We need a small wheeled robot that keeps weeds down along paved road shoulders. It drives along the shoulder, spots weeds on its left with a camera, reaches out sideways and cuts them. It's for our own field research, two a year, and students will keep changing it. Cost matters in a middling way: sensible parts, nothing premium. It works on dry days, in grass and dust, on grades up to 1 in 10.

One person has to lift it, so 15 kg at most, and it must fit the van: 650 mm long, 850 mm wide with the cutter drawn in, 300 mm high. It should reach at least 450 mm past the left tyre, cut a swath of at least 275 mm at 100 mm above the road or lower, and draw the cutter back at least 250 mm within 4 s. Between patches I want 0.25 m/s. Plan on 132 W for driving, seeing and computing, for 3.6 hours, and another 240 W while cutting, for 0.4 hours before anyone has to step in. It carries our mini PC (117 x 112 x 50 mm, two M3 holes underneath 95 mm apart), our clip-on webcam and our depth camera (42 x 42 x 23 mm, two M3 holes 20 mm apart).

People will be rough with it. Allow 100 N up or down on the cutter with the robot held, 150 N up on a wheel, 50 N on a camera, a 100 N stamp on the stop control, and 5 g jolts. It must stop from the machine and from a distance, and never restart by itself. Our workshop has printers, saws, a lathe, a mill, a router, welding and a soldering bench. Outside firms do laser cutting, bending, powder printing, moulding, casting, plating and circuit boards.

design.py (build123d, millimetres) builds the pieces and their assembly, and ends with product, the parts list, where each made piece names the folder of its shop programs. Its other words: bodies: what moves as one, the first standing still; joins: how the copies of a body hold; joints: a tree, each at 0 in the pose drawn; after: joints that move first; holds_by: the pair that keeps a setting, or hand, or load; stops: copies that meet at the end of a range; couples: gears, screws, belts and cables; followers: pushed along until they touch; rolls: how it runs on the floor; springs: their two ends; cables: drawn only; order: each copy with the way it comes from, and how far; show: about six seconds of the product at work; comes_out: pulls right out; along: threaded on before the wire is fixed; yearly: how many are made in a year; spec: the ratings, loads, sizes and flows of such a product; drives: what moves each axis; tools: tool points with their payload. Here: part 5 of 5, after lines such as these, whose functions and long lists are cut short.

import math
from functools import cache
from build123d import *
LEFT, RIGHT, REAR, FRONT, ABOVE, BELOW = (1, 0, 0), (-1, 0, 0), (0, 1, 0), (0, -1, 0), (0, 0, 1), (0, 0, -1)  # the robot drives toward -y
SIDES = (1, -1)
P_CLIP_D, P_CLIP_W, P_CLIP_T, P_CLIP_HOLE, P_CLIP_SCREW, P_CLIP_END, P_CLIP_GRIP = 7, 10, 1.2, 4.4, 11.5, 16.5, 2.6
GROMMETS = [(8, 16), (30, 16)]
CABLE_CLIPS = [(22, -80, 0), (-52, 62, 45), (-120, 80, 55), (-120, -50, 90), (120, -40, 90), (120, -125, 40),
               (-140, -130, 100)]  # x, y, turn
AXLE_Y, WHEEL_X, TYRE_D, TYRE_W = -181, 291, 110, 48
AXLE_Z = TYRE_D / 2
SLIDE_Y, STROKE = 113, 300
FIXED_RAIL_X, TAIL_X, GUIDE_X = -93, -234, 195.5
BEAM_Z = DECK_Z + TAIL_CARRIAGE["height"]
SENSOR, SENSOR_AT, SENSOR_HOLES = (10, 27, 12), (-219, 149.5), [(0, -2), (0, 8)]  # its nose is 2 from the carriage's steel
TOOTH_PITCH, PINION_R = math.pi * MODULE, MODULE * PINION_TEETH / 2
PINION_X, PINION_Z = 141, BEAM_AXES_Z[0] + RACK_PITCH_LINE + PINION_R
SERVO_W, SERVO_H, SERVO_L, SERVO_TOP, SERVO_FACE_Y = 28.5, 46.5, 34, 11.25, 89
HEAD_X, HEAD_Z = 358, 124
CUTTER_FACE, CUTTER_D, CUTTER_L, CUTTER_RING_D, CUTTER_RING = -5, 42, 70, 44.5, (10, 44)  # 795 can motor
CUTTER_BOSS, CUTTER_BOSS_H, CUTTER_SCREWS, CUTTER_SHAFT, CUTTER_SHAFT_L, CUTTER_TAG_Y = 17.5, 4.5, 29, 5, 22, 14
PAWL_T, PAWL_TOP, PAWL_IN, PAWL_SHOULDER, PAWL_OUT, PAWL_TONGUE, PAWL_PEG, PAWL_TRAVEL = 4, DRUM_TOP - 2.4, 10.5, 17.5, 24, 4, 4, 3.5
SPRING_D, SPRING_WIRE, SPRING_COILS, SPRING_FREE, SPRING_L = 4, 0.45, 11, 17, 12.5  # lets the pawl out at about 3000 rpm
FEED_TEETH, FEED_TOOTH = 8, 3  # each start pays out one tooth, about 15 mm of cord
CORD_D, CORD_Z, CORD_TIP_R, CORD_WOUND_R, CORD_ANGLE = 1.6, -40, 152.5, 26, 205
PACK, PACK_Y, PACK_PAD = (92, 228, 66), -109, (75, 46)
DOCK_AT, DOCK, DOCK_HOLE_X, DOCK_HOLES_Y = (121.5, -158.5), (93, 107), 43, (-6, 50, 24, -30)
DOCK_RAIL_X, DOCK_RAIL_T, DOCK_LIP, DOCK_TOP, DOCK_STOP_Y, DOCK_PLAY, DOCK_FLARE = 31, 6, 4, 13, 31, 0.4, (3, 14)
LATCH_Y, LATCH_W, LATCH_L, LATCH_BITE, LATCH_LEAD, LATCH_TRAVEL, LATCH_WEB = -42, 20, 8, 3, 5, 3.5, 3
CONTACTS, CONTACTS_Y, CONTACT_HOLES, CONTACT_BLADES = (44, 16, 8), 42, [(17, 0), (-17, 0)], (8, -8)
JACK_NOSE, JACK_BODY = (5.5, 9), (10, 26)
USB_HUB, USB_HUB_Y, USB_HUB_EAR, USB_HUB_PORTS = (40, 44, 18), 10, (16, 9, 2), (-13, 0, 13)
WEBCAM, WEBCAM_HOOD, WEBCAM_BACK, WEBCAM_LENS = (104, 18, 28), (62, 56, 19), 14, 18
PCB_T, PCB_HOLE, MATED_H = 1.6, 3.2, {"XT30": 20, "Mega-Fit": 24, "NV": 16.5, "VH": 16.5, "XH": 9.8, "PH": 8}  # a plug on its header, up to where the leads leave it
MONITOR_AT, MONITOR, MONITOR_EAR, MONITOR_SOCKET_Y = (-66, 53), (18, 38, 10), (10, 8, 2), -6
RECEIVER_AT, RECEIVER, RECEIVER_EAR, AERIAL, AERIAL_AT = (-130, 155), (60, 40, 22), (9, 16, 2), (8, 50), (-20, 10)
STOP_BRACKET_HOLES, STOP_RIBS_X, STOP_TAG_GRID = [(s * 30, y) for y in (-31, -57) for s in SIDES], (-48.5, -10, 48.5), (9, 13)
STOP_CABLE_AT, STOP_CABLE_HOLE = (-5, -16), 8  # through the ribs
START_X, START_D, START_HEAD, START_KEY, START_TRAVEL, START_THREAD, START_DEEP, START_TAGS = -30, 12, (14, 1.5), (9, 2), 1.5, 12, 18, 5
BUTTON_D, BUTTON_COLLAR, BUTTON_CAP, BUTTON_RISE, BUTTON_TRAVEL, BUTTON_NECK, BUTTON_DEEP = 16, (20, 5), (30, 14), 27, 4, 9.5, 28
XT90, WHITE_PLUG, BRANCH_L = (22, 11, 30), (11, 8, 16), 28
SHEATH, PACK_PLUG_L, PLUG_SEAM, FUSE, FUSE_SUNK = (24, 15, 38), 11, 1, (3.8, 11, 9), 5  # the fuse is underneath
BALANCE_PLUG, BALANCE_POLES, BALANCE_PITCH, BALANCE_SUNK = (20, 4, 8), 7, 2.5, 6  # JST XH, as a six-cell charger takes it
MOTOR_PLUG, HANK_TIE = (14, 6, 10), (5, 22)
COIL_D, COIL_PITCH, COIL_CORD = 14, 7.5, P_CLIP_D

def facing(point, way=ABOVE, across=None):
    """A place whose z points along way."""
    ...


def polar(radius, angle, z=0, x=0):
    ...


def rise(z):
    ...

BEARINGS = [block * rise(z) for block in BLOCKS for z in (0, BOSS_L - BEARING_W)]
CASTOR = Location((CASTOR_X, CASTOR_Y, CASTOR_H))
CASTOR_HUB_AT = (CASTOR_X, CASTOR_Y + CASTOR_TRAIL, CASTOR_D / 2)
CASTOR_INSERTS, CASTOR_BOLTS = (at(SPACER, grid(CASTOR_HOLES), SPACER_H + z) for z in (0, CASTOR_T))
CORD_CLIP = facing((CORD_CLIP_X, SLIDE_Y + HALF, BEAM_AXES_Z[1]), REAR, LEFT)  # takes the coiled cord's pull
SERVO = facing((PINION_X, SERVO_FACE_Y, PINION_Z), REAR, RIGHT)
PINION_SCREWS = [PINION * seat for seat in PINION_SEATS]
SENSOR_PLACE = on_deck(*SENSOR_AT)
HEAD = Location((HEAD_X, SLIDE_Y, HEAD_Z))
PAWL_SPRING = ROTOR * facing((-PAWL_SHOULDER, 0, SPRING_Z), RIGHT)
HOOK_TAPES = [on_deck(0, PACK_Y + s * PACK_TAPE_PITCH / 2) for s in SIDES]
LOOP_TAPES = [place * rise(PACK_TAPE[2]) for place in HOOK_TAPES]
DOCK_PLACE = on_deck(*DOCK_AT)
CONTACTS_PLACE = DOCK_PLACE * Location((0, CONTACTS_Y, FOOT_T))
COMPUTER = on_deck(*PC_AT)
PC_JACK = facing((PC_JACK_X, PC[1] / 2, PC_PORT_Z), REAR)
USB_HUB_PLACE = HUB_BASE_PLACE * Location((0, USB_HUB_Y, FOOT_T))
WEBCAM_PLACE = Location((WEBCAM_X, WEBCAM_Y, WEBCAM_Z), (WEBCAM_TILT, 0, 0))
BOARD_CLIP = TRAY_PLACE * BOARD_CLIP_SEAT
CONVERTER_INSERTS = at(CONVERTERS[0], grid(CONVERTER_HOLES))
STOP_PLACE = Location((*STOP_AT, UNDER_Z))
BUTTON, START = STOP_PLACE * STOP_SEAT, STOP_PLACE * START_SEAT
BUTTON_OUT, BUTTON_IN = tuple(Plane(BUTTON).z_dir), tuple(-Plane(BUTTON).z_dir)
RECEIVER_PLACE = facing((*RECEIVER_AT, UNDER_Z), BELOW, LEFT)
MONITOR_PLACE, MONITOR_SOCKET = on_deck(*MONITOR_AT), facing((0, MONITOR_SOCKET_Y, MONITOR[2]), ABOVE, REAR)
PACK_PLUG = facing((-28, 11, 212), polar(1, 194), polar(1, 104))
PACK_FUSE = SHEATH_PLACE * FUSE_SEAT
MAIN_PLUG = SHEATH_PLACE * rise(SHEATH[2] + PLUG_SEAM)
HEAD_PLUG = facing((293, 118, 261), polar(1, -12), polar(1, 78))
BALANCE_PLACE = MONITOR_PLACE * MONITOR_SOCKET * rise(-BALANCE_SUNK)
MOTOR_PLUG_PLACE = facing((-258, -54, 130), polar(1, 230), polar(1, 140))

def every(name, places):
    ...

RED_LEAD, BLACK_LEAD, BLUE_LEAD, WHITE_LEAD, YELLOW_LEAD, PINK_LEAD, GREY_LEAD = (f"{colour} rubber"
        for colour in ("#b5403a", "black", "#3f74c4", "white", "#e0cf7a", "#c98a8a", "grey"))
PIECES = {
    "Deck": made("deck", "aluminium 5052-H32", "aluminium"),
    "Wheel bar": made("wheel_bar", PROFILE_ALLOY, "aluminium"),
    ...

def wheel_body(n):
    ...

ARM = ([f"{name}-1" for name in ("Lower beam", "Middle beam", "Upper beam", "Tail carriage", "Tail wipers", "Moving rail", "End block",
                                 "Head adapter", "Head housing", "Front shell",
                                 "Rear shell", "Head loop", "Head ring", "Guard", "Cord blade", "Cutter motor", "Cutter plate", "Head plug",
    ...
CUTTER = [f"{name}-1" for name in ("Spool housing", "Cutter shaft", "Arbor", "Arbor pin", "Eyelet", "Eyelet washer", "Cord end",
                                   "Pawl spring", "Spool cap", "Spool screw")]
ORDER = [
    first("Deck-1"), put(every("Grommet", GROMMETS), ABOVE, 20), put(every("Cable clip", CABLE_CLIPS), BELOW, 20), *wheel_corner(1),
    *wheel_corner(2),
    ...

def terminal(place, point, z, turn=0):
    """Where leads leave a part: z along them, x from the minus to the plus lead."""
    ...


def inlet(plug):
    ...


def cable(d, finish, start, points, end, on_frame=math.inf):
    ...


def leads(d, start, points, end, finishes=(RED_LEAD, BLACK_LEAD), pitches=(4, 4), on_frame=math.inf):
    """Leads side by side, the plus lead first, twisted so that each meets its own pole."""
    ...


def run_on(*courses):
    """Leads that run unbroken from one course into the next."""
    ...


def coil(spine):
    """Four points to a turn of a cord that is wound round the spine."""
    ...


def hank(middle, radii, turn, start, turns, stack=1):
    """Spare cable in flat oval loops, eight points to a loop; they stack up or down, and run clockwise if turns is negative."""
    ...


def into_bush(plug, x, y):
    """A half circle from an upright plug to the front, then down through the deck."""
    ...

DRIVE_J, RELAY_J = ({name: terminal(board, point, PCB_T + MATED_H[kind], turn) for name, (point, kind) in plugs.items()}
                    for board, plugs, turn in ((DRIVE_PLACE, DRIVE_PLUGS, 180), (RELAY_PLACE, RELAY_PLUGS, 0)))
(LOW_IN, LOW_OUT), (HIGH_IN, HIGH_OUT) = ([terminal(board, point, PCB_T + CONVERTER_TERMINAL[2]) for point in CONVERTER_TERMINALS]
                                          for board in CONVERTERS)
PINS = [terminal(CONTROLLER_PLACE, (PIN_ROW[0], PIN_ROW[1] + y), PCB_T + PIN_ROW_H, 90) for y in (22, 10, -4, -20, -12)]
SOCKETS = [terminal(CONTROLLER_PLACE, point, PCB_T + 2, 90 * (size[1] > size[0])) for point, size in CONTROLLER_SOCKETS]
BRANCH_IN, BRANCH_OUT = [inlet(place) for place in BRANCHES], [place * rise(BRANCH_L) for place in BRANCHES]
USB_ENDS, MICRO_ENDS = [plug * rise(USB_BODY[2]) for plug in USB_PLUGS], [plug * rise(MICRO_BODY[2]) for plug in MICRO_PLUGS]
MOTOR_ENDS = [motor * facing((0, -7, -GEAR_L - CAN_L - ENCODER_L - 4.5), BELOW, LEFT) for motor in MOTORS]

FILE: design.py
STOP_TAGS = [BUTTON * facing((s * STOP_TAG_GRID[0] / 2, 0, -BUTTON_DEEP - 6), BELOW, REAR) for s in SIDES]
CUTTER_TAGS = [HEAD * Location((0, s * CUTTER_TAG_Y, CUTTER_FACE + CUTTER_L + 6)) for s in SIDES]
PACK_POLES, MAIN_POLES = ([plug * Location((s * XT90[0] / 4, 0, 0)) for s in SIDES] for plug in (PACK_PLUG, MAIN_PLUG * rise(XT90[2])))
FUSE_BLADES = [PACK_FUSE * facing((0, s * FUSE[1] / 2, 1), (0, s, 0)) for s in SIDES]
RECEIVER_IN, RECEIVER_OUT = (RECEIVER_PLACE * facing((x, s * RECEIVER[1] / 2, RECEIVER[2] / 2), (0, s, 0)) for x, s in ((-5, 1), (18, -1)))
MONITOR_PROBE, MONITOR_CONTACT = (terminal(MONITOR_PLACE, (x, 13), MONITOR[2], 90) for x in (-4, 4))
SPLICE, PANEL_SPLICE = facing((162, 130, 236), LEFT, REAR), STOP_PLACE * facing((-42, *STOP_CABLE_AT), LEFT, REAR)
CLIP_AXIS = [Location((0, y, P_CLIP_D / 2 + P_CLIP_T)) for y in (P_CLIP_W / 2, -P_CLIP_W / 2)]
BOARD_SPLICE = BOARD_CLIP * CLIP_AXIS[0] * facing((0, 2, 0), FRONT, LEFT)
COIL = coil([(95, 24, 194), (95, 30, 227), (95, 53, 246), (99, 91, 248), (105, 130, 236), (109, 162, 206), (102, 183, 178), (81, 206, 165),
             (54, 213, 165), (30, 203, 170), (19, 188, 178)])
COIL_TOP = max(range(len(COIL)), key=lambda k: COIL[k].Z)
CORD_TAIL = [(BOARD_CLIP * CLIP_AXIS[1]).position, (98, 22, 176)]
ARM_TAIL = [(13, 168, 166), (15, 150, 160), (15, 134, 167), *[(CORD_CLIP * end).position for end in CLIP_AXIS],
            (22, 127, 210), (39, 125, 220), (64, 122, 223), (100, 119, 222.5), (132, 125, 229)]
COIL_ON_FRAME = 1 + len(CORD_TAIL) + COIL_TOP  # from the top of its arch on, the cord goes with the arm

# Rails
#   22.2 V, 10 A at most: main pack, 15 A fuse at its plug, XT90, XT30, then a 10 A fuse and the main switch Q1 on the drive board.
#     The start button turns Q1 on. It drops out by itself under 20.7 V, at the controller's OFF line, or when the cell monitor opens its
#     contact: any cell under 3.3 V or over 4.25 V, the pack over 60 C, or the balance plug out. The pack is charged off the robot, on a
#     balancing charger, by the same two plugs.
#   22.2 V armed, 6 A: behind the stop relay, which holds itself in and needs the start button again after every stop.
#     It feeds two H-bridges, each limited to 2 A, the 12 V converter, and the relay coil and gate driver of the cutter.
#     The dropped relay puts 1.5 ohm across this rail, which brakes the wheels and takes what they generate; a 26 V suppressor clamps spikes.
#   19 V, 3.4 A: upper converter to the computer.  12 V, 3 A: lower converter to the controller and the servo.
#   5 V, 1.5 A: the computer's USB, for the hub, both cameras, the controller's logic and the home sensor.
#   3.3 V, 40 mA: controller to the encoders.
#   24 V, 6.5 A in free air, 10 A cutting, limited to 18.5 A: tool battery, 15 A fuse, 20 A relay and transistor on the relay board, cutter.
#     Its plugs bear 20 A or more; its leads and the coiled cord have cores of 1.5 mm2, which bear the fuse's 15 A.
# Loads and inputs
#   Wheel motors and encoders: bridges U1 and U2 on the drive board, one six-core cable each; a logic cable joins board and controller.
#   Slide servo, with its own driver and encoder: the controller's bus socket, three cores.  Home sensor: a controller input, three cores.
#   Cutter motor: Q1 of the relay board starts it softly and limits its current; relay K1, in series, only opens at a stop,
#     and then puts 1.5 ohm across the motor, which brakes it with 16 A at most. The controller
#     gives RUN, reads CURRENT and stops on a jam, and reads CHECK to find a welded contact. Coiled cord, then two leads through the head plug.
#   Stop and start buttons: one six-core cable to the drive board, by way of the stop receiver, which it also feeds. One stop contact drops
#     the stop relay, the other the cutter's relay and gate driver. A contact of the receiver lies in series with each, and opens at the
#     button of the sender that the operator carries, or when its signal is lost.
#     The controller reads ARMED, and clears RUN and the bridges' inputs while it is low, or when its inertial sensor finds the deck rocking.
#   Cell monitor: seven balance leads and a thermistor from the main pack; two leads to J9 of the drive board.
#   Webcam and controller: USB to the hub.  Depth camera and hub: USB to the computer.  There is no holding brake and no fan of its own.
CABLES = [
    # Main pack to its plug
    *leads(4, facing((14, PACK_Y + PACK[1] / 2, 180), REAR, LEFT), [(17, 28, 180), (13, 43, 193), (1, 39, 209), (-10, 23, 214)],
           inlet(PACK_PLUG), pitches=(8, 11)),
    # Its seven balance leads to the cell monitor
    *leads(1, facing((-PACK[0] / 2, -33, 142), RIGHT, REAR), [(-60, -31, 145), (-74, -22, 151), (-77, -7, 153), (-71, 9, 153), (-67, 25, 155),
                                                             (-66, 39, 156)],
           BALANCE_PLACE * rise(BALANCE_PLUG[2]), (GREY_LEAD,) * BALANCE_POLES, (1.4, BALANCE_PITCH)),
    # The monitor's thermistor, tucked under the pack's sleeve, and its contact to the drive board
    *leads(1, MONITOR_PROBE, [(-68, 62, 149), (-59, 52, 148), (-58, 30, 145), (-59, 4, 146), (-55, -6, 148)],
           facing((-PACK[0] / 2, -8, 148), RIGHT, ABOVE), (BLACK_LEAD, BLACK_LEAD), (1.4, 1.4)),
    *leads(1, MONITOR_CONTACT, [(-59, 64.5, 149), (-52, 62, 153), (-44, 61.5, 153)], DRIVE_J["cells"] * Rotation(0, 0, -90), (WHITE_LEAD, WHITE_LEAD),
           (1.4, 2)),
    *cable(4, RED_LEAD, PACK_POLES[0], [], FUSE_BLADES[0]), *cable(4, RED_LEAD, FUSE_BLADES[1], [], inlet(MAIN_POLES[0])),
    *cable(4, BLACK_LEAD, PACK_POLES[1], [], inlet(MAIN_POLES[1])),
    *leads(3.2, MAIN_PLUG * rise(XT90[2]), [(-122, -22, 210), (-135, -46, 198), (-153, -64, 193), (-168, -86, 190), (-189, -105, 189),
                                            (-205, -103, 180), (-211, -78, 173), (-203, -48, 168), (-170, -26, 168), (-126, -14, 167),
                                            (-82, -2, 163), (-58, 13, 165), (-42, 22, 171), (-31, 31, 168), DRIVE_J["pack"].position],
           DRIVE_J["pack"] * rise(-MATED_H["XT30"] / 2), pitches=(11, 5)),
    # Drive board to the 19 V converter
    *run_on(leads(2.4, DRIVE_J["computer"], [(-17, 31, 162), (-20, 19, 164), (-33, 11, 159), (-54, 9, 156), (-70, -6, 165), (-92, -17, 170),
                                             (-116, -5, 181)], BRANCH_IN[1], pitches=(4, 2.8)),
            leads(2.4, BRANCH_OUT[1], [(-178, -14, 185), (-190, -2, 190), (-188, 18, 200), (-177, 40, 212), (-168, 58, 223), (-153, 69, 232),
                                       (-132, 78, 236), (-111, 78, 231), (-98, 75, 218)], HIGH_IN, pitches=(2.8, 5))),
    # Stop relay to the 12 V converter
    *run_on(leads(2.4, DRIVE_J["twelve"], [(-7, 32, 164), (-10, 20, 171), (-24, 11, 175), (-48, 10, 177), (-70, -14, 179), (-100, -20, 190),
                                           (-122, -12, 200)], BRANCH_IN[0], pitches=(5, 2.8)),
            leads(2.4, BRANCH_OUT[0], [(-183, 6, 201), (-199, 25, 200), (-194, 44, 198), (-175, 57, 192), (-136, 62, 174), (-104, 68, 166)],
                  LOW_IN, pitches=(2.8, 5))),
    # 19 V to the computer
    *leads(2, HIGH_OUT, [(-103, 13, 211), (-119, 4, 201), (-124, -18, 184), (-148, -36, 184), (-159, -60, 186), (-149, -75, 186),
                         (-129, -68, 186), (-119, -42, 180), (-110, -22, 168), (-99, -20, 155)], COMPUTER * PC_JACK * rise(JACK_BODY[1]),
           pitches=(5, 2.4)),
    # 12 V to the controller
    *run_on(leads(2, LOW_OUT, [(-95, 9, 162), (-98, -7, 175), (-92, -8, 185)], BRANCH_OUT[2], pitches=(5, 2.4)),
            leads(2, BRANCH_IN[2], [(-42, 26, 186), (-14, 38, 175), (30, 39, 167), (76, 31, 170), (99, 29, 179)], BRANCH_IN[3],
                  pitches=(2.4, 2.4)),
            leads(2, BRANCH_OUT[3], [(108, 87, 179), (92, 73, 164), (93, 55, 169), (108, 35, 152), (150, 29, 150), (173, 14, 155), (177, 1, 156)],
                  SOCKETS[3], pitches=(2.4, 4))),
    # Dock to the relay board
    *leads(2.4, CONTACTS_PLACE * facing((0, CONTACTS[1] / 2, CONTACTS[2] / 2), REAR, LEFT),
           [(117, -93, 145), (109, -85, 165), (86, -80, 181), (78, -66, 197), (84, -56, 207), (94.5, -54.5, 204)], RELAY_J["battery"],
           (RED_LEAD, BLUE_LEAD), (16, 5)),
    # Relay board to the cutter: coiled cord, plug, motor; a knot inside the dome keeps a pull off the motor's tags
    # The cord is clamped on the bridge and on the arm; its tail runs under its arch, where the stroke can't hook it
    *leads(2.4, RELAY_J["cutter"], [(98, 4, 207), (88, 5, 211), (76, 9, 203), (68, 17, 180), (68, 21, 152), (73, 21.7, 139), (84, 21.7, 134),
                                    (94, 21.7, 138)], inlet(BOARD_SPLICE), (WHITE_LEAD, BLACK_LEAD), (5.7, 2.8)),
    *cable(COIL_CORD, BLACK_LEAD, BOARD_SPLICE, [*CORD_TAIL, *COIL, *ARM_TAIL], inlet(SPLICE), COIL_ON_FRAME),
    *leads(2.4, SPLICE, [(189, 127, 236), (228, 126, 243), (267, 126, 255)], inlet(HEAD_PLUG), (WHITE_LEAD, BLACK_LEAD), (2.4, 4), 0),
    *cable(2.4, RED_LEAD, HEAD_PLUG * Location((2, 0, WHITE_PLUG[2])), [(328, 115, 263), (341, 115, 254), (351, 121, 234)],
           CUTTER_TAGS[0], 0),
    *cable(2.4, BLACK_LEAD, HEAD_PLUG * Location((-2, 0, WHITE_PLUG[2])), [(328, 111, 263), (341, 111, 254), (351, 105, 234)],
           CUTTER_TAGS[1], 0),
    # Controller to the relay board: RUN, CURRENT, CHECK and their ground
    *cable(1.4, YELLOW_LEAD, PINS[0], [(152, 18, 171), (171, 26, 182), (187, 7, 184), (181, -25, 186), (161, -39, 190), (139, -26, 199),
                                       (126, -4, 196)], RELAY_J["signal"] * Location((3.75, 0, 0))),
    *cable(1.4, BLUE_LEAD, PINS[3], [(146, -24, 170), (157, 0, 182), (181, 17, 187), (177, 23, 192), (150, 10, 196), (126, 5, 194)],
           RELAY_J["signal"] * Location((1.25, 0, 0))),
    *leads(1.4, PINS[4], [(143, -25, 168), (138, -14, 188), (127, -8, 202), (118, -2, 196)], RELAY_J["signal"] * Location((-2.5, 0, 0)),
           (WHITE_LEAD, PINK_LEAD), (2.5, 2.5)),
    # Servo bus
    *leads(1.3, SERVO * facing((0, -SERVO_H / 2, 1.5 - SERVO_L), BELOW),
           [(140, 38, 172), (135, 24, 188), (132, 31, 195), (117, 30, 206), (113, 10, 205), (128, -17, 198), (145, -46, 182),
            (151, -57, 160)], SOCKETS[1], (PINK_LEAD, BLACK_LEAD, PINK_LEAD), (2.5, 2.5)),
    *cable(3.6, GREY_LEAD, DRIVE_J["logic"], [(20, 65, 153.5), (28, 52, 156), (36, 38, 155), (43, 23, 152), (54, 20, 147), (63, 30, 143),
                                              (78, 36, 141), (119, 26, 142), (139, 22, 160), (144, 5, 162)], PINS[1]),
    # Right wheel motor, by way of a plug at the deck's edge
    *cable(3.2, BLACK_LEAD, DRIVE_J["right"], [*into_bush(DRIVE_J["right"], 10, 19), (7, 14, 115), (-6, 0, 110), (-60, -36, 114), (-104, -49, 121),
                                               (-136, -50, 121), (-180, -46, 110), (-216, -36, 106), (-238, -35, 114), (-249, -43, 127)],
           inlet(MOTOR_PLUG_PLACE)),
    *leads(1.1, MOTOR_PLUG_PLACE * rise(MOTOR_PLUG[2]), [(-274, -77, 126), (-272, -98, 120), (-260, -112, 112), (-238, -120, 106), (-200, -134, 110),
                                                         (-156, -133, 121.5), (-124, -127, 121.5), (-86, -136, 106), (-62, -160, 72), (-66, -178, 52)],
           MOTOR_ENDS[1], (RED_LEAD, BLACK_LEAD, RED_LEAD, BLACK_LEAD, WHITE_LEAD, BLACK_LEAD), (2, 2)),
    # Left wheel motor
    *cable(3.2, BLACK_LEAD, DRIVE_J["left"], [*into_bush(DRIVE_J["left"], 32, 19), (32, 14, 115), (31, 2, 111), (25, -36, 116), (22, -66, 121),
                                              (22, -94, 121), (27, -126, 110), (44, -166, 74), (62, -180, 51)], MOTOR_ENDS[0]),
    # Drive board to the stop receiver, and on to the stop and start buttons
    *cable(3.2, GREY_LEAD, DRIVE_J["stop"], [*into_bush(DRIVE_J["stop"], 6, 13.5), (3, 17, 117), (-12, 28, 114), (-41, 51, 121), (-63, 73, 121),
                                             (-102, 98, 116), (-128, 112, 115)], RECEIVER_IN),
    *cable(3.2, GREY_LEAD, RECEIVER_OUT, [(-107, 187, 114), (-93, 192, 112), (-70, 192, 110)], inlet(PANEL_SPLICE)),
    *[lead for tags, s in zip(STOP_TAGS, SIDES) for lead in
      leads(1.2, PANEL_SPLICE, [(-18, 192, 110 + s), (2 + 3 * s, 196, 98), (11 + 4 * s, 208, 64), (12 + 4.5 * s, 224, 45)], tags,
            (WHITE_LEAD, WHITE_LEAD), (1.4, STOP_TAG_GRID[1]))],
    *leads(1.2, PANEL_SPLICE, [(-39, 196, 101), (-38, 214, 68), (-38, 231, 55)], START * facing((0, 0, -START_DEEP - START_TAGS), BELOW, LEFT),
           (BLUE_LEAD, BLUE_LEAD), (1.4, START_TAGS)),
    # The armed rail, from the drive board to the relay board
    *leads(1.4, DRIVE_J["armed"], [(28, 30, 151), (27, 20, 153), (36, 11, 159), (54, 9, 170), (64, 0, 195), (86, -8, 215), (114, -12, 215), (129, -28, 206)],
           RELAY_J["armed"] * Rotation(0, 0, 90), (WHITE_LEAD, BLACK_LEAD), (2, 2.5)),
    # Home sensor
    *cable(2.4, BLACK_LEAD, SENSOR_PLACE * facing((-SENSOR[0] / 2, 3, SENSOR[2] / 2), RIGHT),
           [(-234, 151, 129), (-234, 145, 117), (-133, 89, 121), (-107, 71, 121), (-40, 20, 108), (8, 4, 104), (24, 10, 112), (28, 13, 128), (33, 11, 140),
            (46, 11, 142), (58, 24, 136), (72, 38, 133), (104, 40, 133), (142, 39, 136), (157, 26, 160), (153, 8, 171), (146, -12, 168)], PINS[2]),
    # Hub to the computer
    *cable(3.6, BLACK_LEAD, USB_HUB_PLACE * facing((-8, USB_HUB[1] / 2, USB_HUB[2] / 2), REAR),
           [(-190, 70, 147), (-212, 70, 150), (-234, 46, 155), (-241, 15, 154), (-228, -14, 152), (-200, -17, 152), (-184, -23, 151)],
           USB_ENDS[0]),
    # Webcam to the hub
    *cable(3.6, BLACK_LEAD, USB_ENDS[2], [(-234, 6, 145), (-232, -25, 152), (-234, -60, 158), (-242, -105, 160), (-238, -145, 160),
                                          (-217, -174, 160), *hank((-213, -214, 160), (44, 26), 35, 45, -3), (-166, -182, 181),
                                          (-146, -191, 194), (-140, -212, 201)], WEBCAM_PLACE * facing((0, WEBCAM_BACK, -4), REAR)),
    # Controller to the hub
    *cable(3.6, BLACK_LEAD, USB_ENDS[3],
           [(-236, 32, 142), (-243, -10, 146), (-256, -56, 150), *hank((-247, -96, 148), (28, 19), 90, 90, 4, -1), (-258, -120, 122),
            (-236, -122, 116), (-222, -90, 114), (-190, -52, 118), (-120, -46, 121), (120, -40, 121), (206, -22, 120), (237, -2, 119),
            (234, 13, 145), (223, 2, 154), (212, -20, 146)], MICRO_ENDS[0]),
    # Depth camera to the computer
    *cable(3.6, BLACK_LEAD, MICRO_ENDS[1], [(235, -19, 160), (239, -36, 138), (230, -70, 128), (228, -112, 136), (216, -134, 153),
                                            (214, -170, 155), (223, -200, 151), (229, -209, 131), (228, -213, 120), (218, -221, 115), (196, -229, 114),
                                            (174, -204, 117), (129, -136, 121), (111, -114, 121), (60, -102, 116), (20, -100, 110),
                                            (-104, -55, 121), (-136, -54, 121), (-208, -48, 116), (-228, -35, 126), (-219, -21, 143), (-175, -8, 146),
                                            (-155, -16, 151)], USB_ENDS[1]),
]

product = {
    "name": "Roadside weeding robot",
    "yearly": 2,
    "pieces": PIECES,
    "bodies": {"frame": ["Deck-1"], "left wheel": wheel_body(1), "right wheel": wheel_body(2),
               "castor fork": ["Castor fork-1"], "castor wheel": ["Castor wheel-1"],
               "arm": ARM, "pinion": ["Pinion-1", "Servo horn-1", *every("Pinion screw", PINION_SCREWS)],
               "cutter": CUTTER, "spool": ["Spool-1", "Cord-1"], "feed pawl": ["Feed pawl-1"], "stop head": ["Stop head-1"],
               "start key": ["Start key-1"], "tool battery": ["Tool battery-1"], "battery latch": ["Battery latch-1"]},
    "joins": [
        *[[ring, f"Wheel block-{k // 2 + 1}", "press"] for k, ring in enumerate(every("Bearing outer ring", BEARINGS))],
        # The knurled inserts are melted in
        *[[insert, "Castor spacer-1", "press"] for insert in every("Castor insert", CASTOR_INSERTS)],
        *[[insert, "Converter base-1", "press"] for insert in every("Converter insert", CONVERTER_INSERTS)],
        *[[grommet, "Deck-1", "snap"] for grommet in every("Grommet", GROMMETS)],
        *[[clip, "Deck-1", "glue"] for clip in every("Cable clip", CABLE_CLIPS)],  # by their tape
        *[[f"Circlip-{n}", f"Axle-{n}", "snap"] for n in (1, 2)], ["Arbor pin-1", "Arbor-1", "press"],
        ["Controller sockets-1", "Controller-1", "solder"], ["Eyelet-1", "Spool housing-1", "stake"], ["Cord-1", "Spool-1", "linked"],
        ["Cord end-1", "Eyelet-1", "linked"],
        # The strips stick by their acrylic adhesive, on degreased faces. They hold the pack down, and part when it is tilted out for charging.
        *[[tape, "Deck-1", "glue"] for tape in every("Hook tape", HOOK_TAPES)],
        *[[tape, "Main pack-1", "glue"] for tape in every("Loop tape", LOOP_TAPES)],
        ["Webcam clip-1", "Camera post-1", "clamp"], ["Cable tie-1", "Webcam clip-1", "tie"],
        ["Pack strap-1", "Main pack-1", "tie"], ["Pack strap-1", "Deck-1", "tie"],
        # The plugs are gripped by their sockets' springs and pull out by hand
        *[[plug, "Computer case-1", "press"] for plug in ("USB plug-1", "USB plug-2", "Power plug-1")],
        *[[plug, "USB hub-1", "press"] for plug in ("USB plug-3", "USB plug-4")],
        ["Micro plug-1", "Controller-1", "press"], ["Micro plug-2", "Depth camera-1", "press"], ["Pack fuse-1", "Plug sheath-1", "press"],
        ["Balance plug-1", "Cell monitor-1", "press"],
    ],

    "joints": [
        {"name": "left wheel", "type": "hinge", "on": "frame", "moves": "left wheel", "at": [WHEEL_X, AXLE_Y, AXLE_Z], "axis": LEFT},
        {"name": "right wheel", "type": "hinge", "on": "frame", "moves": "right wheel", "at": [-WHEEL_X, AXLE_Y, AXLE_Z], "axis": LEFT},
        {"name": "castor swivel", "type": "hinge", "on": "frame", "moves": "castor fork", "at": list(CASTOR.position), "axis": ABOVE},
        {"name": "castor wheel", "type": "hinge", "on": "castor fork", "moves": "castor wheel", "at": CASTOR_HUB_AT, "axis": LEFT},
        {"name": "slide", "type": "slide", "on": "frame", "moves": "arm", "at": [TAIL_X, SLIDE_Y, BEAM_Z], "axis": LEFT,
         "range": [0, STROKE]},
        {"name": "pinion", "type": "hinge", "on": "frame", "moves": "pinion", "at": [PINION_X, SERVO_FACE_Y, PINION_Z], "axis": FRONT},
        # Clockwise from above, so that the weeds' drag tightens the spool screw
        {"name": "cutter", "type": "hinge", "on": "arm", "moves": "cutter", "at": list(HEAD.position), "axis": BELOW},
        {"name": "feed pawl", "type": "slide", "on": "cutter", "moves": "feed pawl", "at": list(PAWL_SPRING.position),
         "axis": polar(-1, CORD_ANGLE), "range": [0, PAWL_TRAVEL]},
        {"name": "line feed", "type": "hinge", "on": "cutter", "moves": "spool", "at": list(HEAD.position), "axis": ABOVE},
        {"name": "stop button", "type": "slide", "on": "frame", "moves": "stop head", "at": list(BUTTON.position), "axis": BUTTON_IN,
         "range": [0, BUTTON_TRAVEL]},
        {"name": "start button", "type": "slide", "on": "frame", "moves": "start key", "at": list(START.position), "axis": BUTTON_IN,
         "range": [0, START_TRAVEL]},
        {"name": "tool battery", "type": "slide", "on": "frame", "moves": "tool battery", "at": list(DOCK_PLACE.position), "axis": FRONT,
         "range": [0, DOCK[1]], "after": {"battery latch": LATCH_TRAVEL}, "comes_out": True, "holds_by": ["Battery latch-1", "Battery dock-1"]},
        {"name": "battery latch", "type": "slide", "on": "tool battery", "moves": "battery latch",
         "at": list((DOCK_PLACE * Location((0, LATCH_Y, DOCK_TOP))).position), "axis": ABOVE, "range": [0, LATCH_TRAVEL]},
    ],
    "stops": [{"joint": "slide", "at": 0, "between": ["Home buffer-1", "Guide wipers-1"]},
              {"joint": "slide", "at": STROKE, "between": ["Tail wipers-1", "Buffer-1"]},
              *[{"joint": "feed pawl", "at": end, "between": ["Feed pawl-1", "Spool housing-1"]} for end in (0, PAWL_TRAVEL)],
              {"joint": "tool battery", "at": 0, "between": ["Tool battery-1", "Battery dock-1"]}],
    "springs": [{"copy": "Pawl spring-1", "from": ["feed pawl", list(PAWL_SPRING.position)],
                 "to": ["cutter", list((PAWL_SPRING * rise(SPRING_L)).position)]}],
    "followers": [{"joint": "line feed", "between": ["Spool-1", "Feed pawl-1"], "toward": 1, "runs_on": 360 / FEED_TEETH}],
    "couples": [{"follows": "pinion", "drive": "slide", "ratio": math.degrees(1 / PINION_R), "between": ["Pinion-1", "Rack-1"]}],
    "drives": [
        {"joint": "left wheel", "by": ["Gearbox-1", "Gear shaft-1"], "rated": 3, "peak": 6, "speed": 330},
        {"joint": "right wheel", "by": ["Gearbox-2", "Gear shaft-2"], "rated": 3, "peak": 6, "speed": 330},
        # The servo's current limit is set to 60 N: the printed teeth would not bear its 210 N at stall.
        {"joint": "slide", "by": ["Servo-1", "Servo horn-1"], "rated": 43, "peak": 60, "speed": 110},
        {"joint": "cutter", "by": ["Cutter motor-1", "Cutter shaft-1"], "rated": 0.2, "peak": 0.4, "speed": 54000},
    ],
    "tools": [{"on": "Spool housing-1", "at": [HEAD_X, SLIDE_Y, HEAD_Z + CORD_Z], "payload_kg": 0}],
    "rolls": {"along": FRONT, "wheels": [["left wheel", "Tyre-1"], ["right wheel", "Tyre-2"], ["castor wheel", "Castor wheel-1"]]},
    "cables": CABLES,
    "order": ORDER,
    "show": [
        {"move": {"roll": 150}, "seconds": 1.2},
        {"move": {"slide": STROKE, "cutter": 1440, "feed pawl": PAWL_TRAVEL}, "seconds": 2.7},
        {"move": {"roll": 350, "cutter": 5040}, "seconds": 2, "steady": True},
        {"move": {"slide": 0, "cutter": 6120, "feed pawl": 0}, "seconds": 2.7},
    ],
    # There are two supplies. Volts, watts and hours are the main pack's, which feeds all but the cutter. The cutter takes 240 W more from the
    # tool battery while it cuts; that lasts 0.5 h of cutting (0.8 h in free air), where 0.4 h is asked, and is then changed by hand.
    # The loads on the head are strength cases, with the robot held: on its three wheels it rocks at about 30 N there with the arm out.
    "spec": {"grams": 14000, "volts": 22.2, "watts": 132, "run_hours": 3.6,
             "cutter_volts": 24, "cutter_watts": 240, "cutter_run_hours": 0.4, "watts_with_cutter": 372,
             "loads": [{"joint": "left wheel", "newton_metres": 6}, {"joint": "right wheel", "newton_metres": 6},
                       {"joint": "slide", "newtons": 60}, {"on": "Stop head-1", "newtons": 100, "way": BUTTON_IN},
                       {"on": "Head housing-1", "newtons": 100, "way": BELOW}, {"on": "Head loop-1", "newtons": 100, "way": ABOVE},
                       {"on": "Guard-1", "newtons": 82, "way": REAR},  # all that the tyres can push with
                       {"on": "Tyre-1", "newtons": 150, "way": ABOVE}, {"on": "Webcam-1", "newtons": 50, "way": REAR},
                       {"on": "Depth camera-1", "newtons": 50, "way": RIGHT},
                       {"on": "Main pack-1", "newtons": 142, "way": ABOVE}]},  # a jolt on rough ground
}
